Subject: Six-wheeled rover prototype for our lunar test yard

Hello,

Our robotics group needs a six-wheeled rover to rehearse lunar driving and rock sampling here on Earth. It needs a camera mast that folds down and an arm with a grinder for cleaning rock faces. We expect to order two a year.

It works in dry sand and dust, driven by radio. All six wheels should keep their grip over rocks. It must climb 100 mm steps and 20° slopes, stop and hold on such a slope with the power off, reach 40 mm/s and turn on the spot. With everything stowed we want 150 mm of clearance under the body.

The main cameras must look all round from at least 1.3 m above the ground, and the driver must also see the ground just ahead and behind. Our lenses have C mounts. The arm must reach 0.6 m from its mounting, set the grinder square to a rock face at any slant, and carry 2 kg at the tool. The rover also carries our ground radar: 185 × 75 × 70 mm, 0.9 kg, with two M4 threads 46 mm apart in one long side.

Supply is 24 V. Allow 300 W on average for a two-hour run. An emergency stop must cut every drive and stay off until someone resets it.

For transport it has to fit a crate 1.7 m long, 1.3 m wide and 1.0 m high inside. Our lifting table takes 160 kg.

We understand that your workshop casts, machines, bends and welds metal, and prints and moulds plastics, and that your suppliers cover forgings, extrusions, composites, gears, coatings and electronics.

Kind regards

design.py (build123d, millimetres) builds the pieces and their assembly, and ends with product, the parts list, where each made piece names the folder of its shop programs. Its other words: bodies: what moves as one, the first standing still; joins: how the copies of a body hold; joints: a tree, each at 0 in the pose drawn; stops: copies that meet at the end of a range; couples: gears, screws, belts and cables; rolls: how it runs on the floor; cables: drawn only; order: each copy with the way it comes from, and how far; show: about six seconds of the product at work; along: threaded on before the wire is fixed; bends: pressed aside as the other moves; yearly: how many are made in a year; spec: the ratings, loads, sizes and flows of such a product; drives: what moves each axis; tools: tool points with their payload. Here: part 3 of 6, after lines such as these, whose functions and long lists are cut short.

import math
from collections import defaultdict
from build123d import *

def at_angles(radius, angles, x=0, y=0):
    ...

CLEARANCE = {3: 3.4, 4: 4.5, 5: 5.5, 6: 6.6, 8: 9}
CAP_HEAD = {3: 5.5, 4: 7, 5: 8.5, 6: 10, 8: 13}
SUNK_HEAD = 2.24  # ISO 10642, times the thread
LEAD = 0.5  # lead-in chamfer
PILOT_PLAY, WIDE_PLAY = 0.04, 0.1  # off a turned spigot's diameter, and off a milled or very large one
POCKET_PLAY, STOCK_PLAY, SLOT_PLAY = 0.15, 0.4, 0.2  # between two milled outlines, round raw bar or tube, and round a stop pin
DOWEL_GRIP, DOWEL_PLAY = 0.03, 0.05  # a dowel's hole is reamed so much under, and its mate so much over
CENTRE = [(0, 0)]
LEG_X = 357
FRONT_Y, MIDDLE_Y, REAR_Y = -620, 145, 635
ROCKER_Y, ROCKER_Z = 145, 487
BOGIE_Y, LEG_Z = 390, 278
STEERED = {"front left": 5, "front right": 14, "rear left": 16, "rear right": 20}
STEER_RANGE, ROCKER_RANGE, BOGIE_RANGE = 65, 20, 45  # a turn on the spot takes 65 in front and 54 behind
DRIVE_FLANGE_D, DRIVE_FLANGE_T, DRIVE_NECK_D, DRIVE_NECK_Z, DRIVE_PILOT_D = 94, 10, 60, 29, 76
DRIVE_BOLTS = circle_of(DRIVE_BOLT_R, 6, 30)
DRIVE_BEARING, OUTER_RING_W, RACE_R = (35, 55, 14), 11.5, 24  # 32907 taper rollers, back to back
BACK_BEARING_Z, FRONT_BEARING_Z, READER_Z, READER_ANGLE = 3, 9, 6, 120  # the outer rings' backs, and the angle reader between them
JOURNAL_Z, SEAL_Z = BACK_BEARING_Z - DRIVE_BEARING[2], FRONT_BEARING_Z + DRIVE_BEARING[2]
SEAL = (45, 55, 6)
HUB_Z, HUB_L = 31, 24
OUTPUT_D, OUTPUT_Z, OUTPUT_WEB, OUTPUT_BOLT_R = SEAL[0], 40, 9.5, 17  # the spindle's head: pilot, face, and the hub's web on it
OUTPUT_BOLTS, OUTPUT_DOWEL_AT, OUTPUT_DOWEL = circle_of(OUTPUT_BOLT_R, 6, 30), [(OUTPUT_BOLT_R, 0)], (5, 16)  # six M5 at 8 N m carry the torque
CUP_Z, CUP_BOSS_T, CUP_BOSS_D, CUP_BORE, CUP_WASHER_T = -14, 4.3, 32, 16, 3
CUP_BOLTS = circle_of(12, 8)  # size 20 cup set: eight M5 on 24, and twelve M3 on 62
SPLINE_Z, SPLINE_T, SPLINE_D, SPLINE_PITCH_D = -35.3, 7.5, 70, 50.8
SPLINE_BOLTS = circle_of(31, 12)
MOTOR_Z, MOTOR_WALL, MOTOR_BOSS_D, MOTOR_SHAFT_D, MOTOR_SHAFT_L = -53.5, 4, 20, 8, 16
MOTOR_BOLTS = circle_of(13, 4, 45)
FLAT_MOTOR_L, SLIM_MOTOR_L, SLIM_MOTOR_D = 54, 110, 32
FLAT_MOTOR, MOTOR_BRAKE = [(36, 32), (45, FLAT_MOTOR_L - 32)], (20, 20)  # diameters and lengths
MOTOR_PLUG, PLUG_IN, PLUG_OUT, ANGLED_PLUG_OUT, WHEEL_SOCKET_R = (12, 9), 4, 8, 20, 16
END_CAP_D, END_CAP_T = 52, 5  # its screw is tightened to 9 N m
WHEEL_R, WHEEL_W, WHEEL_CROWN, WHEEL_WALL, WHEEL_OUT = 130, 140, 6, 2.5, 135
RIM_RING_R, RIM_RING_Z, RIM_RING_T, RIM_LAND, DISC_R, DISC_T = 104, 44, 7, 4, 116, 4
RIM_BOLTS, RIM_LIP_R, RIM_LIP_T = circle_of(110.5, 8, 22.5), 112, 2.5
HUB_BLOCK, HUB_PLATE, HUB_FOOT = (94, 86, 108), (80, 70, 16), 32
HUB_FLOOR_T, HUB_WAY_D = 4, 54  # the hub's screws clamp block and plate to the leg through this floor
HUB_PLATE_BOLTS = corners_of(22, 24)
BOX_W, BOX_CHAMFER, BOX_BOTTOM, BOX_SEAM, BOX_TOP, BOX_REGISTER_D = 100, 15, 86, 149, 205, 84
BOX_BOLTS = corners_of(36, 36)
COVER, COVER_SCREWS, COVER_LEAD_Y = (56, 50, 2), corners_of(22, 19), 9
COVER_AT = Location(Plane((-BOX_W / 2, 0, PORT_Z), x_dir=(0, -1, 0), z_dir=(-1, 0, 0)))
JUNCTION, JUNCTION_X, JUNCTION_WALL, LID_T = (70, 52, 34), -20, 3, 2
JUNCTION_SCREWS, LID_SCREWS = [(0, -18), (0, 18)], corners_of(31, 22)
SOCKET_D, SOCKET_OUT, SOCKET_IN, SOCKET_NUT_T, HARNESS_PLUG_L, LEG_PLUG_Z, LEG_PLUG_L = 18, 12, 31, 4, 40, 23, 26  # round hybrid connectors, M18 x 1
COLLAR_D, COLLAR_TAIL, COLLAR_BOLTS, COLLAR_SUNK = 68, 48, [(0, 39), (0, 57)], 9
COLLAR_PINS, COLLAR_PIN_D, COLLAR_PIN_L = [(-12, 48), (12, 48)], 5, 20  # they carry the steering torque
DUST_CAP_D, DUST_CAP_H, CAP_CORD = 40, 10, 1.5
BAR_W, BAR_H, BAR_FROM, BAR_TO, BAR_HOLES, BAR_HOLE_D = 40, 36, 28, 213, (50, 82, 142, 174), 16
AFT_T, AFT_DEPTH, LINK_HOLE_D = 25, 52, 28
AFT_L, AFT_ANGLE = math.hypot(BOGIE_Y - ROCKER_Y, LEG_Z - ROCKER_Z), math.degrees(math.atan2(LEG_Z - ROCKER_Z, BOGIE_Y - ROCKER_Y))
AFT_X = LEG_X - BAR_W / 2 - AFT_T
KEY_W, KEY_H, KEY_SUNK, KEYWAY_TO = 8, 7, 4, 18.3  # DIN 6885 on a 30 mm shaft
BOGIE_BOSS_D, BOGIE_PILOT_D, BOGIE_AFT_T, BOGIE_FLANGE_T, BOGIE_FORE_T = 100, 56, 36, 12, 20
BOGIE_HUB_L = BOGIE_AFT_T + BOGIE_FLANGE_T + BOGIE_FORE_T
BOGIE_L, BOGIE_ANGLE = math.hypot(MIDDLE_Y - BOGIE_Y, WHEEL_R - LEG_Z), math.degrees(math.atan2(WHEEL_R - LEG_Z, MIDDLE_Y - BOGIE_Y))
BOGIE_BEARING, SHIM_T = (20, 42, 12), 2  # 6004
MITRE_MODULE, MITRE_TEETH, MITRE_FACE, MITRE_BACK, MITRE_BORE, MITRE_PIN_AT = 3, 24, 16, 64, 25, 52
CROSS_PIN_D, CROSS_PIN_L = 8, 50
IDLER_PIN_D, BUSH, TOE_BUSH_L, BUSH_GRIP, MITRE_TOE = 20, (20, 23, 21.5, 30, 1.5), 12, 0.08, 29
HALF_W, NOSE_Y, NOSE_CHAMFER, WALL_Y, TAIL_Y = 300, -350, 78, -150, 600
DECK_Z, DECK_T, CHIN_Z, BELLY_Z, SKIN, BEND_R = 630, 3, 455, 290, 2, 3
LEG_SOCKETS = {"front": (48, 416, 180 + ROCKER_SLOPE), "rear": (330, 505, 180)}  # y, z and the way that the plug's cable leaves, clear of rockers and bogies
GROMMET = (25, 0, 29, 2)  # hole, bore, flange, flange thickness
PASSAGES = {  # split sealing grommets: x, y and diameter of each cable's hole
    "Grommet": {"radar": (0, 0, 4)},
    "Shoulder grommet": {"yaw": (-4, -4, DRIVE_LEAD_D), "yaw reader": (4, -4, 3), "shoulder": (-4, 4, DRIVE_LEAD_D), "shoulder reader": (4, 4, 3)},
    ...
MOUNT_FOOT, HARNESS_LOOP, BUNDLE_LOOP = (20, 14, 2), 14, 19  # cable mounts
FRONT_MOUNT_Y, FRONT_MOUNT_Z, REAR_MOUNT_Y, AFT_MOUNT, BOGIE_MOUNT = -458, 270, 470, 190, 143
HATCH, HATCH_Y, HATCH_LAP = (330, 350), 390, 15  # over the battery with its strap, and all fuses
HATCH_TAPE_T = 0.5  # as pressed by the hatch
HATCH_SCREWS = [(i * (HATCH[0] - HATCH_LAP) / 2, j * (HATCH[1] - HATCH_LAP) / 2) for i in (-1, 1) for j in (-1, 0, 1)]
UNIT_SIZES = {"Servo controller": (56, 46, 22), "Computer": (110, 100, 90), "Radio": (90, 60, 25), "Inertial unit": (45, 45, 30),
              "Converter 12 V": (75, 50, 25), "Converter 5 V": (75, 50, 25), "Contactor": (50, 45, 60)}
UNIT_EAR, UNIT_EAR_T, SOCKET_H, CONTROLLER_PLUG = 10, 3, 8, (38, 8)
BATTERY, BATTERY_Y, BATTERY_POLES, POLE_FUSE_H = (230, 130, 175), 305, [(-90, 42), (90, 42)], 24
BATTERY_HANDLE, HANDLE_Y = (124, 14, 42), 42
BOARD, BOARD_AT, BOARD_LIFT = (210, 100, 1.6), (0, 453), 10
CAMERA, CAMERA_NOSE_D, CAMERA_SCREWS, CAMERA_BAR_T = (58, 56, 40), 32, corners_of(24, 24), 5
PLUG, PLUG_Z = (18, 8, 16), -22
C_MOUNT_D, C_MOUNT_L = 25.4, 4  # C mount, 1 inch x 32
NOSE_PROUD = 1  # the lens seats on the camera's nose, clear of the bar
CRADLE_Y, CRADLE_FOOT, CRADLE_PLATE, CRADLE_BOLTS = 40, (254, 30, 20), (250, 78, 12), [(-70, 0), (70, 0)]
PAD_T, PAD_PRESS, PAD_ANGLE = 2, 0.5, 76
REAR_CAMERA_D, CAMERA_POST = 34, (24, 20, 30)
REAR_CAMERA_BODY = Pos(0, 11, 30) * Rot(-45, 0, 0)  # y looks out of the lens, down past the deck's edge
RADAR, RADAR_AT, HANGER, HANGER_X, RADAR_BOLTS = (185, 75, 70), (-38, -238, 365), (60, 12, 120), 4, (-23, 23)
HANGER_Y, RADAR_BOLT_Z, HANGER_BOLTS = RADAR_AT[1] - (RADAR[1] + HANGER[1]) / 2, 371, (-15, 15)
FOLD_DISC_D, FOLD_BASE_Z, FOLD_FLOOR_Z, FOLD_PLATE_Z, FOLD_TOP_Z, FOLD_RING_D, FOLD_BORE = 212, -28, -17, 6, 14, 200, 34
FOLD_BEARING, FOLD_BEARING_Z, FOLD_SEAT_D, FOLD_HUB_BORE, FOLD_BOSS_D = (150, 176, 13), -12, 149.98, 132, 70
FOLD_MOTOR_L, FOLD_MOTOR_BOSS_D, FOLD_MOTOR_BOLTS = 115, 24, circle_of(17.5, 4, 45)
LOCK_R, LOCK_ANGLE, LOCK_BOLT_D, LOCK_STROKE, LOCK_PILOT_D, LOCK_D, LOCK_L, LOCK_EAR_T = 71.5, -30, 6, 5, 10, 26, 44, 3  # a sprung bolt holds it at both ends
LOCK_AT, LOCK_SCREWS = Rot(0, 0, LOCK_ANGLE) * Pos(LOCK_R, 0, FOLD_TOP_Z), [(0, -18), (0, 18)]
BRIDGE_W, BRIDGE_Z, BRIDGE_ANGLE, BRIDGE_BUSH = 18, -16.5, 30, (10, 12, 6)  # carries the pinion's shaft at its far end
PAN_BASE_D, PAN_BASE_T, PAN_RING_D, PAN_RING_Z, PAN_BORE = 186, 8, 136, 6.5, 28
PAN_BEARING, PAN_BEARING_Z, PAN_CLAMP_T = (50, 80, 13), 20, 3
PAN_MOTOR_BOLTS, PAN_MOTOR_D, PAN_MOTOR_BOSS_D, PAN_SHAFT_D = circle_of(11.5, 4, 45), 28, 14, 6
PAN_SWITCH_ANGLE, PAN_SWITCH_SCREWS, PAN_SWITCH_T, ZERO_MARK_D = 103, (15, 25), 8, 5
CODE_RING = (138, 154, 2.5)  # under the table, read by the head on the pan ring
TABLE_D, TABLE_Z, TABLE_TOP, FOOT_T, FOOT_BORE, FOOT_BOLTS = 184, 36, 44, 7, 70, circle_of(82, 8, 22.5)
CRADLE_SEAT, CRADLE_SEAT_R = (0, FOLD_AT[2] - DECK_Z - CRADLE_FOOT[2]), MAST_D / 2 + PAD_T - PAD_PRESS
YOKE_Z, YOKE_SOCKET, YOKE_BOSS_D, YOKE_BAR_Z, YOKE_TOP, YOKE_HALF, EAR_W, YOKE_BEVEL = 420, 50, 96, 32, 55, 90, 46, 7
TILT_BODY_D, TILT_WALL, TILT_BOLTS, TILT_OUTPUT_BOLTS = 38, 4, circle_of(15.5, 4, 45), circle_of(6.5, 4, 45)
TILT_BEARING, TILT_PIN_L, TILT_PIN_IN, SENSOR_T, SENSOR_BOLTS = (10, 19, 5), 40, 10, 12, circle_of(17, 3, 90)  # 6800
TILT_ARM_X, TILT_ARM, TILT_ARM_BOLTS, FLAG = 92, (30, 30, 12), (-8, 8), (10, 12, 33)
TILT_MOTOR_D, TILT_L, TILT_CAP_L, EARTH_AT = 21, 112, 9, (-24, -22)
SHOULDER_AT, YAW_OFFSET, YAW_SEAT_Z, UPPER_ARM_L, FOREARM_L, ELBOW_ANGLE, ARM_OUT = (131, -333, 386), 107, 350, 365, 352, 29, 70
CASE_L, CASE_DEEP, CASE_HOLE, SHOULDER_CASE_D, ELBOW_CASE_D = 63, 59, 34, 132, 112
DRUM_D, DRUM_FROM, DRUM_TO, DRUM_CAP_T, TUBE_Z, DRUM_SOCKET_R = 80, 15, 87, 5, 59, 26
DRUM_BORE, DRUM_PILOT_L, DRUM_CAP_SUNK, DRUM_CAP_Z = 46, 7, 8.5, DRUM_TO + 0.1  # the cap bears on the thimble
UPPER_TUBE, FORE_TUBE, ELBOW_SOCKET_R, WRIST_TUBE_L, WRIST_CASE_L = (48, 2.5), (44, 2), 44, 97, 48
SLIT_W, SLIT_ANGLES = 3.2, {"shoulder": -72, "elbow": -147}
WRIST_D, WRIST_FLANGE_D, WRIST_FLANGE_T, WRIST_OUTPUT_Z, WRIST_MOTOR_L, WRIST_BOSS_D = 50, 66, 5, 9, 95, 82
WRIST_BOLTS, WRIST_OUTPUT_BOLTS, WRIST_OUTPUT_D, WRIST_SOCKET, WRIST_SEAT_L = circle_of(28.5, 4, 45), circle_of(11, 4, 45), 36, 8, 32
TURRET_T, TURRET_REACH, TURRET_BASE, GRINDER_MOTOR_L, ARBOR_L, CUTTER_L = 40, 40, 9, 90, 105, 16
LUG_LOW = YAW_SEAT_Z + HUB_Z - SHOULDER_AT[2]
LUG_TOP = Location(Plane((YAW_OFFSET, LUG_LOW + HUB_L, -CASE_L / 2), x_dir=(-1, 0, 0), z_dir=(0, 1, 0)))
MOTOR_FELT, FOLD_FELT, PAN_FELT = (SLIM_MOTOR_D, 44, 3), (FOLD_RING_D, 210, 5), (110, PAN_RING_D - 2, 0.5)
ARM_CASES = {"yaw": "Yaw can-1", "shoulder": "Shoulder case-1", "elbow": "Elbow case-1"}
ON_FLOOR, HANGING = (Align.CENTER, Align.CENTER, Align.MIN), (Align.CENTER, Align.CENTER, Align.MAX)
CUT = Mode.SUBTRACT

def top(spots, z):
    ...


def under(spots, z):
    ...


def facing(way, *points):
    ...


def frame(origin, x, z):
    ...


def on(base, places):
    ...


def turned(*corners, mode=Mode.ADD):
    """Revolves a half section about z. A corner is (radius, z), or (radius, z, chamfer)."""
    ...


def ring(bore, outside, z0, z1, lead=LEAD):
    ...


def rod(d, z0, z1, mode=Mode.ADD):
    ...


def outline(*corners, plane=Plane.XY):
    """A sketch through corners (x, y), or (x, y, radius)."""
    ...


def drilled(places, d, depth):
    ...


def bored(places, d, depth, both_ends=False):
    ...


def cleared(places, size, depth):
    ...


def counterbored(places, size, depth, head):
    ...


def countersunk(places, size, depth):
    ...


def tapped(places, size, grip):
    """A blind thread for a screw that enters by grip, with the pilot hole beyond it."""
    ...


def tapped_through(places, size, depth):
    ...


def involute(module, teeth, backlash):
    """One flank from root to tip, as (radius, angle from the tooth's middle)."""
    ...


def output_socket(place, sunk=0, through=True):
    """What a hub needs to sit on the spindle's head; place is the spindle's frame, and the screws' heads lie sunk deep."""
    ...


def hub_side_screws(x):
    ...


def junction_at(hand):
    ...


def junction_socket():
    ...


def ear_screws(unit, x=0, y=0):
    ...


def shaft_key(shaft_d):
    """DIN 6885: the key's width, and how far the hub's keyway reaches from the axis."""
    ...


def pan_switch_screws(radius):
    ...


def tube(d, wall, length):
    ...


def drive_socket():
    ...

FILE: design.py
def make_shoulder_case():
    with BuildPart() as case:
        with BuildSketch() as side:
            Circle(SHOULDER_CASE_D / 2)
            with Locations((55, 0)):  # clears the yaw drive
                Rectangle(SHOULDER_CASE_D, SHOULDER_CASE_D, align=(Align.MIN, Align.CENTER), mode=CUT)
            with Locations((0, LUG_LOW)):
                Rectangle(YAW_OFFSET, HUB_L, align=(Align.MIN, Align.MIN))
            fillet(side.vertices().filter_by(lambda v: abs(v.X - 55) < 0.01 and LUG_LOW - 1 < v.Y < LUG_LOW + HUB_L + 1), 8.5)
        extrude(amount=-CASE_L)
        with Locations(LUG_TOP):
            Cylinder(CASE_L / 2, HUB_L, align=HANGING)
        drive_socket()
        drilled(under(at_angles(53, range(60, 301, 24)), -CASE_L), 16, CASE_L - 18)  # for lightness
        output_socket(LUG_TOP * Pos(0, 0, -HUB_Z - HUB_L), HUB_Z + HUB_L - OUTPUT_Z - OUTPUT_WEB)
    return case.part


def make_arm_hub():
    web_top = OUTPUT_Z + OUTPUT_WEB
    with BuildPart() as hub:  # the tube leaves toward +x
        turned((31, DRUM_FROM, LEAD), (DRUM_D / 2, DRUM_FROM, LEAD), (DRUM_D / 2, DRUM_TO, LEAD), (DRUM_BORE / 2, DRUM_TO, LEAD), (DRUM_BORE / 2, web_top), (0, web_top), (0, HUB_Z), (31, HUB_Z))
        output_socket(Rot(0, 0, 180))
        drilled(facing((1, 0, 0), (DRUM_D / 2, 0, TUBE_Z)), UPPER_TUBE[0] + STOCK_PLAY, DRUM_D / 2 - DRUM_SOCKET_R)
        drilled(facing((1, 0, 0), (DRUM_SOCKET_R, 0, TUBE_Z + 10)), 4.5, DRUM_SOCKET_R - DRUM_BORE / 2 + 1)  # vents the tube for welding
        drilled(top(at_angles(31.5, range(75, 286, 30)), DRUM_TO), 12, 50)  # for lightness
    return hub.part


def make_hub_thimble():
    with BuildPart() as thimble:  # takes the cap screw's load to the hub's web
        ring(CLEARANCE[8], 18, 0, DRUM_CAP_Z - DRUM_PILOT_L - OUTPUT_Z - OUTPUT_WEB)
    return thimble.part


def make_hub_cap():
    pilot = DRUM_BORE / 2 - WIDE_PLAY
    with BuildPart() as cap:
        turned((0, -DRUM_PILOT_L), (pilot, -DRUM_PILOT_L, LEAD), (pilot, 0), (DRUM_D / 2, 0, LEAD), (DRUM_D / 2, DRUM_CAP_T, LEAD), (0, DRUM_CAP_T))
        counterbored(top(CENTRE, DRUM_CAP_T), 8, DRUM_CAP_T + DRUM_PILOT_L, DRUM_CAP_SUNK)
        with Locations((0, 0, -LEAD)):
            Box(DRUM_D, SLIT_W, 2 * DRUM_CAP_T, align=(Align.MIN, Align.CENTER, Align.MIN), mode=CUT)
    return cap.part


def make_upper_arm_tube():
    with BuildPart() as arm:
        tube(*UPPER_TUBE, UPPER_ARM_L - 2 * DRUM_SOCKET_R)
    return arm.part


def make_elbow_case():
    with BuildPart() as case:  # the tube leaves toward +x
        turned((0, -CASE_L), (ELBOW_CASE_D / 2, -CASE_L, 1), (ELBOW_CASE_D / 2, 0, 1), (0, 0))
        drive_socket()
        drilled(facing((1, 0, 0), (ELBOW_CASE_D / 2, 0, -CASE_L / 2)), FORE_TUBE[0] + STOCK_PLAY, ELBOW_CASE_D / 2 - ELBOW_SOCKET_R)
        drilled(under(at_angles(47, range(48, 313, 24)), -CASE_L), 12, CASE_L - 19)  # for lightness
    return case.part


def mitred_tube(length):
    """Square at z = 0; the mitre's short side is toward +x."""
    with BuildPart() as mitred:
        tube(*FORE_TUBE, length + FORE_TUBE[0])
        split(bisect_by=Plane((0, 0, length), z_dir=(1, 0, 1)), keep=Keep.BOTTOM)
    return mitred.part


def make_forearm_tube():
    return mitred_tube(FOREARM_L - ELBOW_SOCKET_R)


def make_wrist_tube():
    return mitred_tube(WRIST_TUBE_L)


def make_wrist_case():
    socket, way = (FORE_TUBE[0] + STOCK_PLAY) / 2, FORE_TUBE[0] / 2 - FORE_TUBE[1]
    with BuildPart() as case:
        turned((socket, -WRIST_CASE_L, LEAD), (socket + 4, -WRIST_CASE_L), (WRIST_FLANGE_D / 2, 10 - WRIST_CASE_L), (WRIST_FLANGE_D / 2, 0, LEAD), (WRIST_D / 2, 0, LEAD), (WRIST_D / 2, -WRIST_SEAT_L),
               (way, -WRIST_SEAT_L), (way, WRIST_SOCKET - WRIST_CASE_L), (socket, WRIST_SOCKET - WRIST_CASE_L))
        tapped(top(WRIST_BOLTS, 0), 3, 7)
    return case.part


def turret_seat():
    return frame((TURRET_T / 2, 0, TURRET_REACH), (0, 1, 0), (1, 0, 0))


def make_turret_bracket():
    r = WRIST_FLANGE_D / 2
    with BuildPart() as bracket:
        with BuildSketch(Plane.YZ):
            with Locations((0, TURRET_REACH)):
                Circle(r)
                Rectangle(2 * r, TURRET_REACH + 2, align=(Align.CENTER, Align.MAX))
        extrude(amount=TURRET_T / 2, both=True)
        bored(under(CENTRE, -2), WRIST_OUTPUT_D, 2)
        bored([turret_seat()], WRIST_D, TURRET_T)
        tapped(on(turret_seat(), top(WRIST_BOLTS, 0)), 3, 7)
        counterbored(top(WRIST_OUTPUT_BOLTS, TURRET_REACH + r), 4, TURRET_REACH + r, TURRET_REACH + r - TURRET_BASE)
    return bracket.part


def make_grinder_arbor():
    with BuildPart() as arbor:
        turned((5, 0, LEAD), (10, 0, LEAD), (10, 24), (7, 30), (7, ARBOR_L, LEAD), (0, ARBOR_L), (0, 18), (5, 18))
        tapped(top(CENTRE, ARBOR_L), 8, 12)
        tapped_through(facing((1, 0, 0), (10, 0, 9)), 5, 7)
    return arbor.part


# Bought parts
def shank(size, length, z=0):
    return [(0, -length), (size / 2, -length, 0.12 * size), (size / 2, z)]


def hexagon_socket(size, z, depth):
    with BuildSketch(Plane.XY.offset(z)) as socket:
        RegularPolygon({3: 2.5, 4: 3, 5: 4, 6: 5, 8: 6}[size] / 2, 6, major_radius=False)
    extrude(socket.sketch, -depth, mode=CUT)


def make_cap_screw(size, length):
    with BuildPart() as screw:
        turned(*shank(size, length), (CAP_HEAD[size] / 2, 0), (CAP_HEAD[size] / 2, size, 0.1 * size), (0, size))
        hexagon_socket(size, size, 0.55 * size)
    return screw.part


def make_button_screw(size, length):
    r, height = 0.95 * size, 0.55 * size
    with BuildPart() as screw:
        turned(*shank(size, length), (r, 0), (r, 0.15 * height), (0.85 * r, 0.5 * height), (0.5 * r, height), (0, height))
        hexagon_socket(size, height, 0.6 * height)
    return screw.part


def make_sunk_screw(size, length):
    r = SUNK_HEAD * size / 2
    with BuildPart() as screw:
        turned(*shank(size, length, size / 2 - r), (r, 0), (0, 0))
        hexagon_socket(size, 0, 0.4 * size)
    return screw.part


def make_set_screw(size, length):
    with BuildPart() as screw:
        turned(*shank(size, length), (0, 0))
        with BuildSketch():
            RegularPolygon(size / 4, 6, major_radius=False)
        extrude(amount=-0.4 * length, mode=CUT)
    return screw.part


def hexagon(flats, bore, z0, z1, turn=0):
    with BuildPart() as nut:
        with BuildSketch(Plane.XY.offset(z0)):
            RegularPolygon(flats / 2, 6, major_radius=False, rotation=turn)
            Circle(bore / 2, mode=CUT)
        extrude(amount=z1 - z0)
    return nut.part


def make_lock_nut():
    with BuildPart() as nut:
        add(hexagon(13, 8, 0, 6.8))
        turned((4, 6.8), (6.1, 6.8), (5.2, 9.2), (4, 9.2))
    return nut.part


def make_standoff():
    return hexagon(5.5, 3, 0, BOARD_LIFT, 30)


def revolved(*corners):
    with BuildPart() as part:
        turned(*corners)
    return part.part


def make_dowel(d, length):
    return revolved((0, 0), (d / 2, 0, d / 10), (d / 2, length, d / 10), (0, length))


def make_spring_pin(d, length, wall, taper, slot):
    """As driven in, down from z = 0; the slot faces -y, in the line of the load."""
    with BuildPart() as pin:
        with Locations((0, 0, -length / 2)):
            Cylinder(d / 2, length)
            chamfer(pin.edges().filter_by(GeomType.CIRCLE), taper, 0.5 * wall)
            Cylinder(d / 2 - wall, length, mode=CUT)
        with Locations((0, -d / 2, -length / 2)):
            Box(slot, d, length, mode=CUT)
    return pin.part


def make_cap_ring():
    with BuildPart() as o_ring:
        Torus((CAP_HEAD[8] + CAP_CORD) / 2, CAP_CORD / 2)
    return o_ring.part


def make_cable_mount(loop, tube_d=0):
    """A bonded foot on z = 0, flat or hollowed for a tube, with its tie drawn round cables that run along x."""
    length, width, thick = MOUNT_FOOT
    with BuildPart() as mount:
        with Locations((0, 0, thick)):
            Box(length, width, thick + 2 * bool(tube_d), align=HANGING)
        with Locations((0, 0, thick + loop / 2 + 0.5)):
            Cylinder(loop / 2 + 1.3, 4.8, rotation=(0, 90, 0))
            Cylinder(loop / 2, 4.8, rotation=(0, 90, 0), mode=CUT)
        if tube_d:
            with Locations((0, 0, -tube_d / 2)):
                Cylinder(tube_d / 2, length, rotation=(0, 90, 0), mode=CUT)
    return mount.part


def make_key(length):
    with BuildPart() as key:
        with BuildSketch():
            SlotOverall(length, KEY_W)
        extrude(amount=KEY_H)
    return key.part


def make_shim():
    return revolved((10, 0), (14, 0), (14, SHIM_T), (10, SHIM_T))


def make_inner_ring(bore, outside, width):
    track = bore / 2 + 0.16 * (outside - bore)
    return revolved((bore / 2, 0, 0.3), (track, 0), (track, width), (bore / 2, width, 0.3))


def make_outer_ring(bore, outside, width):
    """With its balls and shields, which stand back from the faces."""
    track, land = bore / 2 + 0.16 * (outside - bore) + 0.02, outside / 2 - 0.16 * (outside - bore)
    return revolved((track, 0.3), (land, 0.3), (land, 0), (outside / 2, 0, 0.3), (outside / 2, width, 0.3), (land, width), (land, width - 0.3), (track, width - 0.3))


def make_taper_outer_ring():
    """From its back at z = 0."""
    rim = DRIVE_BEARING[1] / 2
    return revolved((RACE_R, 0), (rim, 0, 0.6), (rim, OUTER_RING_W), (RACE_R + 0.2 * OUTER_RING_W, OUTER_RING_W))


def make_taper_inner_ring():
    """With its rollers and cage."""
    bore, width, rollers = DRIVE_BEARING[0] / 2, DRIVE_BEARING[2], [(RACE_R - 0.02 + 0.2 * z, z) for z in (1, OUTER_RING_W + 1)]
    return revolved((bore, 0, 0.3), (20, 0), (20, 1), *rollers, (22, OUTER_RING_W + 1), (22, width), (bore, width, 0.6))


def make_roller_ring(face_d):
    """A ring of the crossed roller bearing, from its seat to the rollers; the inner one carries them as a ridge."""
    pitch, half, middle, width = 32.15, 3.5, PAN_BEARING[2] / 2, PAN_BEARING[2]
    land = pitch + math.copysign(0.25, face_d / 2 - pitch)
    return revolved((face_d / 2, 0, 0.6), (land, 0), (land, middle - half), (land + half, middle), (land, middle + half), (land, width), (face_d / 2, width, 0.6))


def make_lip_seal():
    shaft, bore, width = SEAL[0] / 2 - 0.2, SEAL[1] / 2 + 0.1, SEAL[2]  # lip and rim as they come, before fitting
    return revolved((bore, 0, 0.4), (bore, width, 0.4), (shaft + 1.2, width), (shaft + 1.2, 3.6), (shaft, 2.2), (shaft + 1.4, 0.8), (shaft + 2.2, 1.4), (shaft + 2.2, 4.4), (bore - 1.5, 4.4), (bore - 1.5, 0))

def make_flexspline():
    r, mouth, boss = SPLINE_PITCH_D / 2 - 0.4, SPLINE_Z - SPLINE_T, CUP_Z - CUP_BOSS_T
    with BuildPart() as cup:
        turned((CUP_BORE / 2, CUP_Z), (CUP_BOSS_D / 2, CUP_Z), (CUP_BOSS_D / 2, boss + 2), (r, boss + 2), (r, mouth), (r - 0.6, mouth), (r - 0.6, boss + 1.4),
               (CUP_BOSS_D / 2, boss + 1.4), (CUP_BOSS_D / 2, boss), (CUP_BORE / 2, boss))
        cleared(top(CUP_BOLTS, CUP_Z), 5, CUP_BOSS_T)
    return cup.part


def make_circular_spline():
    with BuildPart() as spline:
        ring(SPLINE_PITCH_D, SPLINE_D - 0.02, SPLINE_Z - SPLINE_T, SPLINE_Z, 0.3)
        cleared(top(SPLINE_BOLTS, SPLINE_Z), 3, SPLINE_T)
    return spline.part


def flatted(d, z0, z1, mode=Mode.ADD):
    with BuildSketch(Plane.XY.offset(z0)) as section:
        Circle(d / 2)
        with Locations((d / 2 - 1, 0)):
            Rectangle(d, d, align=(Align.MIN, Align.CENTER), mode=CUT)
    extrude(section.sketch, z1 - z0, mode=mode)


def make_wave_generator():
    mouth, r = SPLINE_Z - SPLINE_T + 0.3, SPLINE_PITCH_D / 2 - 1.3
    with BuildPart() as generator:
        turned((CLEARANCE[4] / 2, MOTOR_Z + 6), (9.5, MOTOR_Z + 6), (9.5, mouth), (r, mouth), (r, SPLINE_Z, LEAD), (CLEARANCE[4] / 2, SPLINE_Z))
        flatted(MOTOR_SHAFT_D + 0.02, MOTOR_Z, MOTOR_Z + MOTOR_SHAFT_L, CUT)
    return generator.part


def motor_body(steps, boss_d, shaft_d):
    """z = 0 is the mounting face; steps are (diameter, length) from there back."""
    z, corners = 0, []
    for d, length in steps:
        corners += [(d / 2, z), (d / 2, z - length)]
        z -= length
    r = shaft_d / 2 + 0.03
    turned((r, 2), (boss_d / 2 - 0.02, 2), (boss_d / 2 - 0.02, 0), *corners, (0, z), (0, -10.1), (r + 1, -10.1), (r + 1, -5.9), (r, -5.9))


def motor_shaft(d, length):
    turned((0, -10), (d / 2 + 0.9, -10), (d / 2 + 0.9, -6), (d / 2, -6), (d / 2, length), (0, length))


def keyed(size, place, height, mode=Mode.ADD):
    """A plug's section, with one corner off, from the floor of its socket up to a height."""
    with BuildSketch(place * Pos(0, 0, -PLUG_IN)) as section:
        Rectangle(*size)
        chamfer(section.vertices().sort_by_distance((*size, 0))[0], 2)
    extrude(section.sketch, PLUG_IN + height, mode=mode)


def make_plug(size, height):
    with BuildPart() as plug:
        keyed(size, Location(), height)
    return plug.part


def motor_socket(name):
    """On the motor's own side or tail; z looks out of it."""
    side = lambda d, z: frame((d / 2, 0, z), (0, 0, 1), (1, 0, 0))
    tail = lambda x, length: frame((x, 0, -length), (0, 1, 0), (0, 0, -1))
    return {"Wheel motor": tail(-WHEEL_SOCKET_R, FLAT_MOTOR_L), "Flat motor": side(FLAT_MOTOR[1][0], FLAT_MOTOR[1][1] / 2 - FLAT_MOTOR_L), "Arm motor": side(SLIM_MOTOR_D, -40),
            "Fold motor": tail(0, FOLD_MOTOR_L), "Pan motor": side(PAN_MOTOR_D, -54), "Tilt actuator": tail(0, TILT_L),
            "Wrist actuator": side(WRIST_BOSS_D, -2), "Grinder motor": side(WRIST_BOSS_D, -2)}[name]


def make_motor(name, steps, boss_d, shaft_d, bolts, size):
    with BuildPart() as motor:
        motor_body(steps, boss_d, shaft_d)
        drilled(top(bolts, 0), size, 10)
        keyed(MOTOR_PLUG, motor_socket(name), 1, CUT)
    return motor.part


def make_drive_motor(name, *steps):
    return make_motor(name, steps, MOTOR_BOSS_D, MOTOR_SHAFT_D, MOTOR_BOLTS, 3)


def make_drive_motor_shaft():
    with BuildPart() as shaft:
        motor_shaft(MOTOR_SHAFT_D, 4)
        flatted(MOTOR_SHAFT_D, 4, MOTOR_SHAFT_L)
        drilled(top(CENTRE, MOTOR_SHAFT_L), 4, 10)
    return shaft.part


def make_keyed_shaft(d, length, face, journal=0):
    width, reach = shaft_key(d)
    with BuildPart() as shaft:
        motor_shaft(d, length + journal)
        with Locations((0, 0, length)):
            Box(reach - 0.2, width - 0.02, face, align=(Align.MIN, Align.CENTER, Align.MAX))
    return shaft.part


def make_bridge_bush():
    bore, rim, length = (BRIDGE_BUSH[0] + 0.04) / 2, (BRIDGE_BUSH[1] + DOWEL_GRIP) / 2, BRIDGE_BUSH[2]
    return revolved((bore, 0), (rim, 0), (rim, length, LEAD), (bore, length, 0.3))


def make_fold_lock():
    guide, pilot, reach = LOCK_BOLT_D / 2 + 0.02, (LOCK_PILOT_D - PILOT_PLAY) / 2, FOLD_TOP_Z - FOLD_PLATE_Z - LEAD
    with BuildPart() as lock:
        with BuildSketch():
            SlotCenterPoint((0, 0), LOCK_SCREWS[1], 9)
        extrude(amount=LOCK_EAR_T)
        turned((0, -reach), (pilot, -reach, LEAD), (pilot, 0), (LOCK_D / 2, 0), (LOCK_D / 2, LOCK_L, 1), (0, LOCK_L))
        turned((0, -reach), (guide, -reach), (guide, 10), (6.1, 10), (6.1, 20 + LOCK_STROKE), (0, 20 + LOCK_STROKE), mode=CUT)
        cleared(top(LOCK_SCREWS, LOCK_EAR_T), 4, LOCK_EAR_T)
    return lock.part


def make_fold_bolt():
    r, tip = LOCK_BOLT_D / 2, FOLD_BEARING_Z + FOLD_BEARING[2] + LEAD - FOLD_TOP_Z
    return revolved((0, tip), (r, tip, LEAD), (r, 10), (6, 10), (6, 20), (0, 20))


def make_cradle_pad():
    thick = CRADLE_PLATE[2]
    with BuildPart() as pad:
        with BuildSketch(Plane.XZ) as section:
            with Locations((CRADLE_SEAT_R - PAD_T / 2, 0)):
                Rectangle(PAD_T, thick)
        revolve(section.sketch, Axis.Z, PAD_ANGLE)
    return pad.part


def make_hatch_tape():
    with BuildPart() as tape:
        with BuildSketch():
            RectangleRounded(*HATCH, HATCH_LAP / 2)
            RectangleRounded(HATCH[0] - 2 * HATCH_LAP, HATCH[1] - 2 * HATCH_LAP, 8, mode=CUT)
        extrude(amount=HATCH_TAPE_T)
        cleared(top(HATCH_SCREWS, HATCH_TAPE_T), 3, HATCH_TAPE_T)
    return tape.part


def make_felt(bore, outside, thick):
    r = (bore + PILOT_PLAY) / 2
    return revolved((r, 0), (outside / 2, 0), (outside / 2, thick), (r, thick))


def make_angle_ring():
    bore, low = DRIVE_BEARING[0] / 2 + 0.02, BACK_BEARING_Z + LEAD
    return revolved((bore, low), (20, low), (20, FRONT_BEARING_Z), (bore, FRONT_BEARING_Z))


def make_angle_reader():
    return revolved((0, -26), (2, -26), (2, -9), (2.5, -9), (2.5, 0), (4, 0), (4, 4, LEAD), (0, 4))


def make_mitre_gear(bore):
    """The cone's apex is the origin; one tooth stands on +x."""
    cone = MITRE_MODULE * MITRE_TEETH / math.sqrt(2)
    toe, flank = 1 - MITRE_FACE / cone, involute(MITRE_MODULE, MITRE_TEETH * math.sqrt(2), 0.3)
    flank = [(flank[0][0] - 1, flank[0][1])] + flank
    on_back_cone = lambda r, a=0: Vector(r * math.cos(a), r * math.sin(a) * math.sqrt(2), 2 * cone - r * math.cos(a)) / math.sqrt(2)
    heel = [on_back_cone(r, -a) for r, a in flank] + [on_back_cone(r, a) for r, a in flank[::-1]]
    root = on_back_cone(flank[1][0])
    with BuildPart() as gear:
        turned((bore / 2, MITRE_TOE), (root.X * toe - 2.4, MITRE_TOE), (root.X * toe - 0.1, root.Z * toe - 0.1), (root.X + 0.1, root.Z + 0.1), (29, 43.2), (25, 43.2), (25, MITRE_BACK - 1),
               (18.5, MITRE_BACK - 1), (18.5, MITRE_BACK), (bore / 2, MITRE_BACK))
        tooth = loft([Face(Wire.make_polygon([point * k for point in heel])) for k in (toe, 1)], ruled=True, mode=Mode.PRIVATE)
        with PolarLocations(0, MITRE_TEETH):
            add(tooth)
        if bore == MITRE_BORE:
            drilled(facing((0, 1, 0), (0, CROSS_PIN_L / 2, MITRE_PIN_AT)), CROSS_PIN_D, CROSS_PIN_L)
    return gear.part


def make_bush():
    bore, outside, length, flange, t = BUSH
    rim = (outside + BUSH_GRIP) / 2
    return revolved((bore / 2, t - length), (rim, t - length, 1), (rim, 0), (flange / 2, 0), (flange / 2, t), (bore / 2, t))


def make_toe_bush():
    bore, rim = BUSH[0] / 2, (BUSH[1] + BUSH_GRIP) / 2
    return revolved((bore, 0), (rim, 0), (rim, TOE_BUSH_L, 1), (bore, TOE_BUSH_L))


def make_grommet(panel, sizes=GROMMET, cables=()):
    hole, bore, flange, t = sizes
    with BuildPart() as grommet:
        turned((bore / 2, t), (flange / 2, t, 1), (flange / 2, 0), (hole / 2, 0), (hole / 2, -panel), (hole / 2 + 0.8, -panel), (hole / 2 + 0.8, -panel - 0.6), (hole / 2 - 0.6, -panel - t), (bore / 2, -panel - t))
        for x, y, d in cables:
            drilled(top([(x, y)], t), d, panel + 2 * t)
    return grommet.part


def make_sealing_grommet(name, panel):
    return make_grommet(panel, GROMMET, PASSAGES[name].values())


def make_unit(name):
    """A cased unit with two mounting ears, and its rows of terminals on top."""
    length, width, height = UNIT_SIZES[name]
    with BuildPart() as unit:
        Box(length, width, height, align=ON_FLOOR)
        Box(length + 2 * UNIT_EAR, width / 2, UNIT_EAR_T, align=ON_FLOOR)
        cleared(top(ear_screws(name), UNIT_EAR_T), 4, UNIT_EAR_T)
        with Locations((0, -width / 4, height), (0, width / 4, height)):
            Box(length - 12, 10, SOCKET_H, align=ON_FLOOR)
        if name == "Servo controller":
            keyed(CONTROLLER_PLUG, controller_socket(), 0, CUT)
    return unit.part


def controller_socket():
    _, width, height = UNIT_SIZES["Servo controller"]
    return Pos(0, -width / 4, height + SOCKET_H)


def make_round_socket(wall):
    """Fitted from inside a wall whose outer face is z = 0."""
    r = SOCKET_D / 2
    with BuildPart() as shell:
        turned((0, -SOCKET_IN), (r + 1, -SOCKET_IN, 1), (r + 1, -wall - 2), (r + 3, -wall - 2), (r + 3, -wall), (r, -wall), (r, SOCKET_OUT, LEAD), (0, SOCKET_OUT))
        flatted(SOCKET_D - 4, 2, SOCKET_OUT, CUT)
    return shell.part


def coupling(length):
    """A round plug's keyed insert, and the ring that screws onto its socket."""
    r, low = SOCKET_D / 2, SOCKET_NUT_T + 1
    turned((0, SOCKET_OUT), (r, SOCKET_OUT), (r, low), (r + 2.5, low, LEAD), (r + 2.5, length, LEAD), (0, length))
    flatted(SOCKET_D - 4.1, 2.1, SOCKET_OUT)


def make_harness_plug():
    with BuildPart() as plug:
        coupling(18)
        turned((0, 18), (10, 18), (10, 30), (8, HARNESS_PLUG_L), (0, HARNESS_PLUG_L))
    return plug.part


def make_leg_plug():
    with BuildPart() as plug:  # angled; its cable leaves toward +x
        coupling(14)
        turned((0, 14), (10, 14), (10, LEG_PLUG_Z + 10, 3), (0, LEG_PLUG_Z + 10))
        with Locations(frame((0, 0, LEG_PLUG_Z), (0, 1, 0), (1, 0, 0))):
            Cylinder(8, LEG_PLUG_L, align=ON_FLOOR)
    return plug.part


def make_battery():
    length, thick, height = BATTERY_HANDLE
    with BuildPart() as battery:
        Box(*BATTERY, align=ON_FLOOR)
        fillet(battery.edges().filter_by(Axis.Z), 8)
        chamfer(battery.edges().group_by(Axis.Z)[-1], 2)
        with BuildSketch(*[Plane.XZ.offset(y) for y in (-HANDLE_Y, HANDLE_Y)]):  # a carrying handle on each side of the strap
            with Locations((0, BATTERY[2])):
                RectangleRounded(length, 2 * height, 16)
                RectangleRounded(length - 20, 2 * height - 20, 6, mode=CUT)
        extrude(amount=thick / 2, both=True)
        with Locations(*top(BATTERY_POLES, BATTERY[2])):
            Cylinder(8, SOCKET_H, align=ON_FLOOR)
        drilled(top(BATTERY_POLES, BATTERY[2] + SOCKET_H), 6, 12)
    return battery.part


def make_pole_fuse():
    return revolved(*shank(6, 9), (11, 0), (11, POLE_FUSE_H, 2), (0, POLE_FUSE_H))


def make_panel_body(thread, collar, height):
    return revolved((0, -13), (thread / 2, -13), (thread / 2, 0), (collar / 2, 0), (collar / 2, height, 1), (9.1, height), (9.1, height - 6), (0, height - 6))


def make_panel_nut(thread, across):
    return hexagon(across, thread, -SKIN - 5, -SKIN)


def make_stop_head():
    return revolved((0, 10.2), (9, 10.2), (9, 20), (20, 20, 1), (20, 31), (16, 37), (9, 39), (0, 39))


def make_switch_knob():
    with BuildPart() as knob:
        rod(18, 5, 16)
        with Locations((0, 0, 16)):
            Box(10, 44, 16, align=ON_FLOOR)
    return knob.part


def make_reset_cap():
    return revolved((0, 5.2), (9, 5.2), (9, 11, 1), (0, 11))


def make_contact_block():
    with BuildPart() as block:
        with Locations((0, 0, -13)):
            Box(29.5, 38, 34, align=HANGING)
    return block.part


def make_camera():
    width, height, depth = CAMERA
    with BuildPart() as camera:
        with Locations((0, 0, -CAMERA_BAR_T)):
            Box(width, height, depth, align=HANGING)
        chamfer(camera.edges().filter_by(Axis.Z), 1.5)
        rod(CAMERA_NOSE_D, -CAMERA_BAR_T, NOSE_PROUD)
        drilled(top(CENTRE, NOSE_PROUD), C_MOUNT_D, C_MOUNT_L + 2)
        drilled(top(CAMERA_SCREWS, -CAMERA_BAR_T), 3, 7)
        with Locations((0, height / 2, PLUG_Z)):
            Box(PLUG[0], 8, PLUG[2], mode=CUT)
    return camera.part


def make_camera_plug():
    with BuildPart() as plug:
        with Locations((0, CAMERA[1] / 2, PLUG_Z)):
            Box(*PLUG)
    return plug.part


def lens(flange, barrel, length):
    mount = C_MOUNT_D / 2
    return revolved((0, -C_MOUNT_L), (mount, -C_MOUNT_L), (mount, 0), (flange / 2, 0), (flange / 2, 5, 1), (16, 5), (16, 14), (19, 14, 1), (19, length - 22), (barrel / 2 - 0.5, length - 20),
                    (barrel / 2 - 0.5, length - 8), (barrel / 2, length - 8), (barrel / 2, length, 1), (barrel / 2 - 3, length), (barrel / 2 - 4, length - 2), (0, length - 1))


def make_hazard_lens():
    return lens(56, 45, 60)


def make_mast_lens():
    return lens(58, 40, 46)


def make_rear_camera():
    """It stands on z = 0 with its stud below, and its swivel holds the body tilted."""
    with BuildPart() as camera:
        with Locations(REAR_CAMERA_BODY):
            Cylinder(REAR_CAMERA_D / 2, 50, rotation=(90, 0, 0))
        chamfer(camera.edges().filter_by(GeomType.CIRCLE), 2)
        rod(16, 0, 4)
        rod(8, 0, 30)
        rod(4, -CAMERA_POST[2] - DECK_T - 6, 0)
    return camera.part


def make_radar():
    length, depth, height = RADAR
    with BuildPart() as radar:
        Box(length, depth, height)
        fillet(radar.edges().filter_by(Axis.Y), 18)
        drilled(facing((0, -1, 0), *[(HANGER_X + x - RADAR_AT[0], -depth / 2, RADAR_BOLT_Z - RADAR_AT[2]) for x in RADAR_BOLTS]), 4, 10)
    return radar.part


def make_antenna(lean, length):
    with BuildPart() as antenna:
        turned((0, -DECK_T - 6), (2, -DECK_T - 6), (2, 0), (9, 0), (9, 12, 1), (6, 12), (6, 22), (0, 22))
        with Locations(Pos(0, 0, 24) * Rot(0, lean, 0)):
            Sphere(8)
            Cone(6, 3.5, length, align=ON_FLOOR)
    return antenna.part


def make_sun_sensor():
    return revolved((0, -DECK_T - 6), (2, -DECK_T - 6), (2, 0), (22, 0), (22, 22, 1), (19, 22), (19, 26), (23, 26, 1), (23, 46, 2), (18, 46), (18, 62, 2), (12, 62), (12, 75, 2), (0, 75))


def make_end_switch():
    return revolved((0, 0), (4, 0), (4, 12), (6.5, 12), (6.5, 16), (4, 16), (4, 30), (0, 30))


def make_pan_switch():
    with BuildPart() as switch:
        with Locations((PAN_RING_D / 2 + PAN_SWITCH_T, 0, TABLE_Z - CODE_RING[2] - LEAD)):
            Box(2 * PAN_SWITCH_T, 12, 24, align=(Align.MAX, Align.CENTER, Align.MAX))
        rod(PAN_RING_D - PILOT_PLAY, 0, TABLE_Z, CUT)
        cleared(on(Rot(0, 0, -PAN_SWITCH_ANGLE), pan_switch_screws(PAN_RING_D / 2 + PAN_SWITCH_T)), 3, 2 * PAN_SWITCH_T)
    return switch.part


def make_code_ring():
    bore, outside, thick = CODE_RING
    return revolved((bore / 2, TABLE_Z - thick), (outside / 2, TABLE_Z - thick), (outside / 2, TABLE_Z), (bore / 2, TABLE_Z))


def make_tilt_actuator():
    r, motor = TILT_BODY_D / 2 - 0.02, TILT_MOTOR_D / 2
    with BuildPart() as actuator:
        turned((10.05, 0), (r, 0, LEAD), (r, -46, 1), (motor, -46), (motor, -TILT_L), (0, -TILT_L), (0, -6.1), (11.1, -6.1), (11.1, -2.9), (10.05, -2.9))
        drilled(top(TILT_BOLTS, 0), 3, 8)
        keyed(MOTOR_PLUG, motor_socket("Tilt actuator"), 0, CUT)
    return actuator.part


def make_tilt_plug():
    with BuildPart() as plug:
        keyed(MOTOR_PLUG, Location(), 0)
        rod(TILT_MOTOR_D, 0, TILT_CAP_L)
        fillet(plug.edges().group_by(Axis.Z)[-1], 4)
    return plug.part


def make_tilt_output():
    face = TILT_WALL + TILT_ARM_X - YOKE_HALF
    with BuildPart() as output:
        turned((0, -6), (11, -6), (11, -3), (10, -3), (10, face, 0.3), (0, face))
        drilled(top(TILT_OUTPUT_BOLTS, face), 3, 9)
    return output.part


def make_tilt_sensor():
    with BuildPart() as sensor:
        turned((6, 0), (21, 0), (21, SENSOR_T, 1), (0, SENSOR_T), (0, SENSOR_T - 1.9), (8.05, SENSOR_T - 1.9), (8.05, 0.9), (6, 0.9))
        cleared(top(SENSOR_BOLTS, SENSOR_T), 3, SENSOR_T)
    return sensor.part


def make_tilt_sensor_rotor():
    bore = (TILT_BEARING[0] + 0.04) / 2  # a sliding fit on the tilt pin
    return revolved((bore, 1), (8, 1), (8, SENSOR_T - 2), (bore, SENSOR_T - 2))


def flanged_case(motor_l, *hollow):
    r, rim = WRIST_D / 2 - 0.02, WRIST_FLANGE_D / 2
    turned(*hollow, (rim, WRIST_FLANGE_T, 0.3), (rim, 0), (r, 0), (r, -30, 1), (13, -30), (13, -motor_l, 1), (0, -motor_l))
    countersunk(top(WRIST_BOLTS, WRIST_FLANGE_T), 3, WRIST_FLANGE_T)
    extrude(outline((rim - 2, 0), (rim + 0.2, 0), (rim + 0.2, -9), (WRIST_BOSS_D / 2, -9), (WRIST_BOSS_D / 2, WRIST_FLANGE_T), (rim - 2, WRIST_FLANGE_T), plane=Plane.XZ), 6, both=True)
    keyed(MOTOR_PLUG, motor_socket("Wrist actuator"), 0, CUT)


def make_wrist_actuator():
    r = WRIST_OUTPUT_D / 2 + 0.03
    with BuildPart() as actuator:
        flanged_case(WRIST_MOTOR_L, (0, -4.1), (r + 2, -4.1), (r + 2, 0.1), (r, 0.1), (r, WRIST_FLANGE_T))
    return actuator.part


def make_wrist_output():
    r = (WRIST_OUTPUT_D - PILOT_PLAY) / 2
    with BuildPart() as output:
        turned((0, -4), (r + 2, -4), (r + 2, 0), (r, 0), (r, WRIST_OUTPUT_Z, LEAD), (0, WRIST_OUTPUT_Z))
        drilled(top(WRIST_OUTPUT_BOLTS, WRIST_OUTPUT_Z), 4, 9)
    return output.part


def make_grinder_motor():
    with BuildPart() as motor:
        flanged_case(GRINDER_MOTOR_L, (0, -10.1), (6.03, -10.1), (6.03, -5.9), (5.03, -5.9), (5.03, WRIST_FLANGE_T))
    return motor.part


def make_grinder_shaft():
    with BuildPart() as shaft:
        motor_shaft(9.98, WRIST_OUTPUT_Z + 3)
        flatted(9.98, WRIST_OUTPUT_Z + 3, WRIST_OUTPUT_Z + 18)
    return shaft.part


def make_cup_wheel():
    return revolved((4.05, 0), (15, 0), (22.5, 10), (22.5, CUTTER_L), (18, CUTTER_L), (18, 11), (13, 4), (4.05, 4))


# Putting it together: each copy gets its place, the link that carries it and its step in the order of assembly
PLACES, BODIES = defaultdict(list), defaultdict(list, body=[])
JOINS, JOINTS, STOPS, COUPLES, DRIVES, WHEELS, ORDER, BENDS, PLUGS = [], [], [], [], [], [], [], [], {}
X, Y, Z, BACK, HERE = (1, 0, 0), (0, 1, 0), (0, 0, 1), (0, 0, -1), Location()


def spot(place, point=(0, 0, 0)):
    return [round(v, 3) for v in (place * Pos(point)).position]


def way(place, direction=Z):
    return [round(v, 5) + 0.0 for v in (place * Pos(direction)).position - place.position]


def copy_of(piece, place, body):
    PLACES[piece].append(place)
    BODIES[body].append(f"{piece}-{len(PLACES[piece])}")
    return BODIES[body][-1]


def put(steps, body, piece, *places, along=Z, travel=150):
    """The copies come in along their own z, or along another direction of theirs."""
    copies, batches = [copy_of(piece, place, body) for place in places], defaultdict(list)
    for copy, place in zip(copies, places):
        batches[tuple(way(place, along))].append(copy)
    steps += [{"put": batch, "from": list(direction), "travel": travel} for direction, batch in batches.items()]
    return copies[0] if len(copies) == 1 else copies


def put_unit(steps, place, *parts, along=Z, travel=150):
    """The parts of one bought unit, each (piece, body) or (piece, body, turn about z)."""
    copies = [copy_of(piece, place * Rot(0, 0, sum(turn)), body) for piece, body, *turn in parts]
    steps.append({"put": copies, "from": way(place, along), "travel": travel})
    return copies


def put_group(steps, name, group, direction, travel=200):
    steps += [{"group": name, "steps": group}, {"put": ["@" + name], "from": list(direction), "travel": travel}]


def put_bearing(steps, name, place, outer_body, inner_body, along=Z):
    return put_unit(steps, place, (f"{name} outer ring", outer_body), (f"{name} inner ring", inner_body), along=along)


def screw(steps, body, name, places, lift=0):
    return put(steps, body, name, *[place * Pos(0, 0, lift) for place in places], travel=int(name.split("x")[-1]) + 15)


def cable_mount(steps, body, piece, carrier, place):
    JOINS.append([put(steps, body, piece, place, travel=30), carrier, "glue"])  # epoxy


def plug_in(steps, body, piece, place, mate):
    JOINS.append([put(steps, body, piece, place, travel=PLUG_IN + 2), mate, "press"])  # a latching plug


def round_connector(steps, body, name, place, plug, way_in=None):
    """Socket from inside its wall, nut and plug from outside."""
    put(steps, body, name, place, along=BACK, travel=40)
    if way_in:
        steps[-1] = {"put": steps[-1]["put"], "path": way_in}
    put(steps, body, "Socket nut", place, travel=20)
    put(steps, body, plug, place, travel=20)


def loop_height(loop):
    return MOUNT_FOOT[2] + loop / 2 + 0.5


def hinge(name, parent, child, place, **words):
    JOINTS.append({"name": name, "type": "hinge", "on": parent, "moves": child, "at": spot(place), "axis": way(place), **words})


def driven(joint, by, rated, peak, speed, brake):
    DRIVES.append({"joint": joint, "by": by, "rated": rated, "peak": peak, "speed": speed, "brake": brake})


def drive(steps, joint, seat, spindle_place, case, output, kind, motor_turn=0, plug=None):
    """The common drive in its socket; gives the motor. spindle_place shares the seat's axis and has the dowel on its +x."""
    group, motor, rotor, plate = [], [], f"{joint} rotor", seat * Rot(0, 0, motor_turn)
    face = plate * Pos(0, 0, MOTOR_Z)
    if kind == "arm":  # closes the gap round the motor, where it leaves the case
        JOINS.append([put(steps, case, "Motor felt", seat * Pos(0, 0, -CASE_L - MOTOR_FELT[2]), along=BACK, travel=30), ARM_CASES[joint], "glue"])
    housing = put(group, case, "Arm drive housing" if kind == "arm" else "Drive housing", seat)
    put_bearing(group, "Drive bearing", seat * Pos(0, 0, FRONT_BEARING_Z), case, output)
    JOINS.append([put(group, case, "Lip seal", seat * Pos(0, 0, SEAL_Z)), housing, "press"])
    shaft = []
    spindle = put(shaft, output, "Drive spindle", spindle_place)
    JOINS.append([put(shaft, output, "Drive dowel", spindle_place * Pos(*OUTPUT_DOWEL_AT[0], OUTPUT_Z - OUTPUT_DOWEL[1] / 2), travel=30), spindle, "press"])
    put_group(group, f"{joint} spindle", shaft, way(seat), 150)
    port = on(seat, facing(X, (DRIVE_FLANGE_D / 2, 0, READER_Z)))
    if kind == "wheel":
        screw(group, case, "Set screw M5x6", port)
    else:
        JOINS.append([put(group, output, "Angle ring", seat, along=BACK), spindle, "glue"])  # retaining compound
        put(group, case, "Angle reader", *port)
    put_bearing(group, "Drive bearing", seat * Pos(0, 0, BACK_BEARING_Z) * Rot(180, 0, 0), case, output)
    put(group, output, "Bearing retainer", spindle_place, along=BACK)
    cup = put(group, output, "Flexspline", spindle_place, along=BACK)
    put(group, output, "Cup washer", spindle_place, along=BACK)
    screw(group, output, "Cap screw M5x20", on(spindle_place, under(CUP_BOLTS, CUP_Z - CUP_BOSS_T - CUP_WASHER_T)))
    put(group, case, "Circular spline", seat, along=BACK)
    put(motor, case, "Motor plate", plate)
    name = {"wheel": "Wheel motor", "steer": "Flat motor", "arm": "Arm motor"}[kind]
    by = put_unit(motor, face, (name, case), (name + " shaft", rotor), along=BACK)
    screw(motor, case, "Cap screw M3x10", on(face, top(MOTOR_BOLTS, MOTOR_WALL)))
    generator = put(motor, rotor, "Wave generator", plate)
    screw(motor, rotor, "Cap screw M4x10", on(seat, top(CENTRE, SPLINE_Z)))  # the shaft's flat carries the torque
    put_group(group, f"{joint} motor", motor, way(seat, BACK))
    screw(group, case, "Cap screw M3x25", on(seat, under(SPLINE_BOLTS, MOTOR_Z)))
    PLUGS[joint] = face * motor_socket(name)
    if plug:  # its lead is drawn out through the hub, and plugged on before the drive goes in
        plug_in(group, case, plug, PLUGS[joint], by[0])
    put_group(steps, f"{joint} drive", group, way(seat), 250)
    screw(steps, case, "Cap screw M4x20", on(seat, top(DRIVE_BOLTS, DRIVE_FLANGE_T)))
    hinge(rotor, case, rotor, seat)
    COUPLES.append({"follows": rotor, "drive": joint, "ratio": 100 if kind == "steer" or joint == "elbow" else -100, "between": [generator, cup], "unit": True})
    driven(joint, by, 52, 100, {"wheel": 22, "steer": 10, "arm": 5}[kind], True)  # the controller limits the torque to the reducer's
    return by[0]


def output_screws(steps, body, spindle_place):
    screw(steps, body, "Cap screw M5x20", on(spindle_place, top(OUTPUT_BOLTS, OUTPUT_Z + OUTPUT_WEB)))


def end_cap(steps, body, place, name="Cap screw M8x20"):
    put(steps, body, "End cap", place)
    return screw(steps, body, name, [place], END_CAP_T)


def wheel(steps, name, body, hub, plug=None):
    """Hub plate, block, drive and wheel on a face whose z points outward; gives the motor."""
    joint, block, rim = f"{name} wheel", [], []
    spindle, middle = hub * Pos(0, 0, HUB_BLOCK[2]), hub * Pos(0, 0, WHEEL_OUT - BOX_W / 2)
    put(block, body, "Hub block", hub)
    put(block, body, "Hub plate", hub, along=BACK)
    screw(block, body, "Cap screw M4x12", on(hub, hub_side_screws(HUB_BLOCK[0] / 2)))  # they only keep the plate in place
    put_group(steps, f"{name} hub", block, way(hub))
    put(steps, body, "Cap screw M5x30", *on(hub, top(HUB_PLATE_BOLTS, HUB_PLATE[2] + HUB_FLOOR_T)), travel=130)
    motor = drive(steps, joint, spindle * Rot(0, 0, 90), spindle, body, joint, "wheel", plug=plug)
    WHEELS.append([joint, put(rim, joint, "Wheel drum", middle)])
    put(rim, joint, "Wheel disc", middle)
    screw(rim, joint, "Cap screw M5x12", on(middle, top(RIM_BOLTS, RIM_RING_Z + DISC_T)))
    put_group(steps, f"{name} rim", rim, way(hub), 250)
    output_screws(steps, joint, spindle)
    hinge(joint, body, joint, middle)
    return motor


def station(name):
    """The frame of a steering unit, and the side of it that faces the body."""
    right, front = name.endswith("right"), name.startswith("front")
    return Pos(LEG_X if right else -LEG_X, FRONT_Y if front else REAR_Y) * Rot(0, 0, STEERED[name] + (0 if right else 180)), 1 if right == front else -1


def steering_unit(steps, name, leg, bar):
    """Collar, steering housing and wheel, under the end of a leg."""
    unit, cover, joint, (box, hand) = [], [], f"{name} steer", station(name)
    collar, junction = Pos(box.position) * Pos(0, 0, BOX_TOP + HUB_Z) * Rot(0, 0, 0 if name.startswith("front") else 180), box * junction_at(hand)
    spindle = collar * Pos(0, 0, -HUB_Z) * Rot(0, 0, 90)
    JOINS.extend([pin, bar, "press"] for pin in put(steps, leg, "Collar pin", *on(collar, top(COLLAR_PINS, HUB_L + COLLAR_PIN_L / 2)), along=BACK, travel=30))
    put(steps, leg, "Steering collar", collar, along=BACK)
    screw(steps, leg, "Cap screw M8x30", on(collar, under(COLLAR_BOLTS, COLLAR_SUNK)))
    put(unit, joint, "Steering head", box)
    motor = drive(unit, joint, box * Pos(0, 0, BOX_TOP) * Rot(0, 0, READER_ANGLE * hand), spindle, joint, leg, "steer", 180 - READER_ANGLE * hand)
    put(unit, joint, "Steering pan" if hand == 1 else "Mirrored steering pan", box, along=BACK)
    screw(unit, joint, "Cap screw M5x40", on(box, under(BOX_BOLTS, BOX_SEAM - 30)))
    put(unit, joint, "Junction box", junction)
    put(unit, joint, "Button screw M4x10", *on(junction, top(JUNCTION_SCREWS, JUNCTION_WALL)), travel=50)
    round_connector(unit, joint, "Junction terminal", junction * junction_socket(), "Harness plug", [[0, 0, -SOCKET_OUT - JUNCTION_WALL - 1], [50 * v for v in way(junction)]])
    wheel(unit, name, joint, box * frame((BOX_W / 2, 0, WHEEL_R), Y, X), "Wheel plug")
    plug_in(unit, joint, "Motor plug", PLUGS[joint], motor)  # through the open cover
    put(unit, joint, "Junction lid", junction * Pos(0, 0, JUNCTION[2]))
    screw(unit, joint, "Button screw M3x8", on(junction, top(LID_SCREWS, JUNCTION[2] + LID_T)))
    plate = put(cover, joint, "Steering cover", box * COVER_AT)
    JOINS.append([put(cover, joint, "Lead grommet", box * COVER_AT * Pos(0, COVER_LEAD_Y, COVER[2]), travel=30), plate, "snap"])
    put_group(unit, f"{name} cover", cover, way(box * COVER_AT), 60)
    screw(unit, joint, "Button screw M3x8", on(box * COVER_AT, top(COVER_SCREWS, COVER[2])))
    put_group(steps, f"{name} unit", unit, BACK, 300)
    output_screws(steps, leg, spindle)
    head = end_cap(steps, leg, collar * Pos(0, 0, HUB_L), "Cap screw M8x30")
    cap = Pos(collar.position) * Pos(0, 0, HUB_L + END_CAP_T)
    o_ring = put(steps, leg, "Cap ring", cap * Pos(0, 0, 3), travel=30)
    JOINS.extend([[o_ring, head, "press"], [put(steps, leg, "Dust cap", cap), o_ring, "press"]])
    hinge(joint, leg, joint, box, range=[-STEER_RANGE - STEERED[name], STEER_RANGE - STEERED[name]])


def flat_on_side(side, inner_x, thick, y, z, angle=0):
    """A plate that stands along the rover between inner_x and inner_x + thick."""
    return frame((inner_x if side > 0 else -inner_x - thick, y, z), Y, X) * Rot(0, 0, angle)


def outward(side, x, y, z):
    return frame((side * x, y, z), Y, (side, 0, 0))


def middle_hub(side):
    return frame((side * (AFT_X + AFT_T + SHIM_T + BOGIE_HUB_L), MIDDLE_Y, WHEEL_R), (0, side, 0), (side, 0, 0))


def leg_socket(side, end):
    y, z, angle = LEG_SOCKETS[end]
    return frame((side * HALF_W, y, z), (0, *at_angles(1, [angle])[0]), (side, 0, 0))


def harness_mounts(side):
    """Where the ties of one side sit: x runs along the cable, z stands off the face."""
    inward, bogie_x = (-side, 0, 0), AFT_X + AFT_T + SHIM_T
    along = lambda angle: (0, *at_angles(1, [angle])[0])
    on_bar = lambda x, y, z, angle, reach, lift=0: Vector(side * x, y, z) + Vector(along(angle)) * reach + Vector(along(angle + 90)) * lift
    return {"Leg bar": frame((side * (LEG_X - BAR_W / 2), FRONT_MOUNT_Y, FRONT_MOUNT_Z), (0, -1, 0), inward),
            "Rocker aft": frame(on_bar(AFT_X + AFT_T / 2, ROCKER_Y, ROCKER_Z, AFT_ANGLE, AFT_MOUNT, AFT_DEPTH / 2), along(AFT_ANGLE), along(AFT_ANGLE + 90)),
            "Bogie aft": frame((side * (bogie_x + MOUNT_FOOT[1] / 2 + 1), REAR_MOUNT_Y, LEG_Z + BAR_H / 2), Y, Z),
            "Bogie fore": frame(on_bar(bogie_x + BOGIE_HUB_L - BOGIE_FORE_T, BOGIE_Y, LEG_Z, BOGIE_ANGLE, BOGIE_MOUNT, 17), along(BOGIE_ANGLE), inward)}
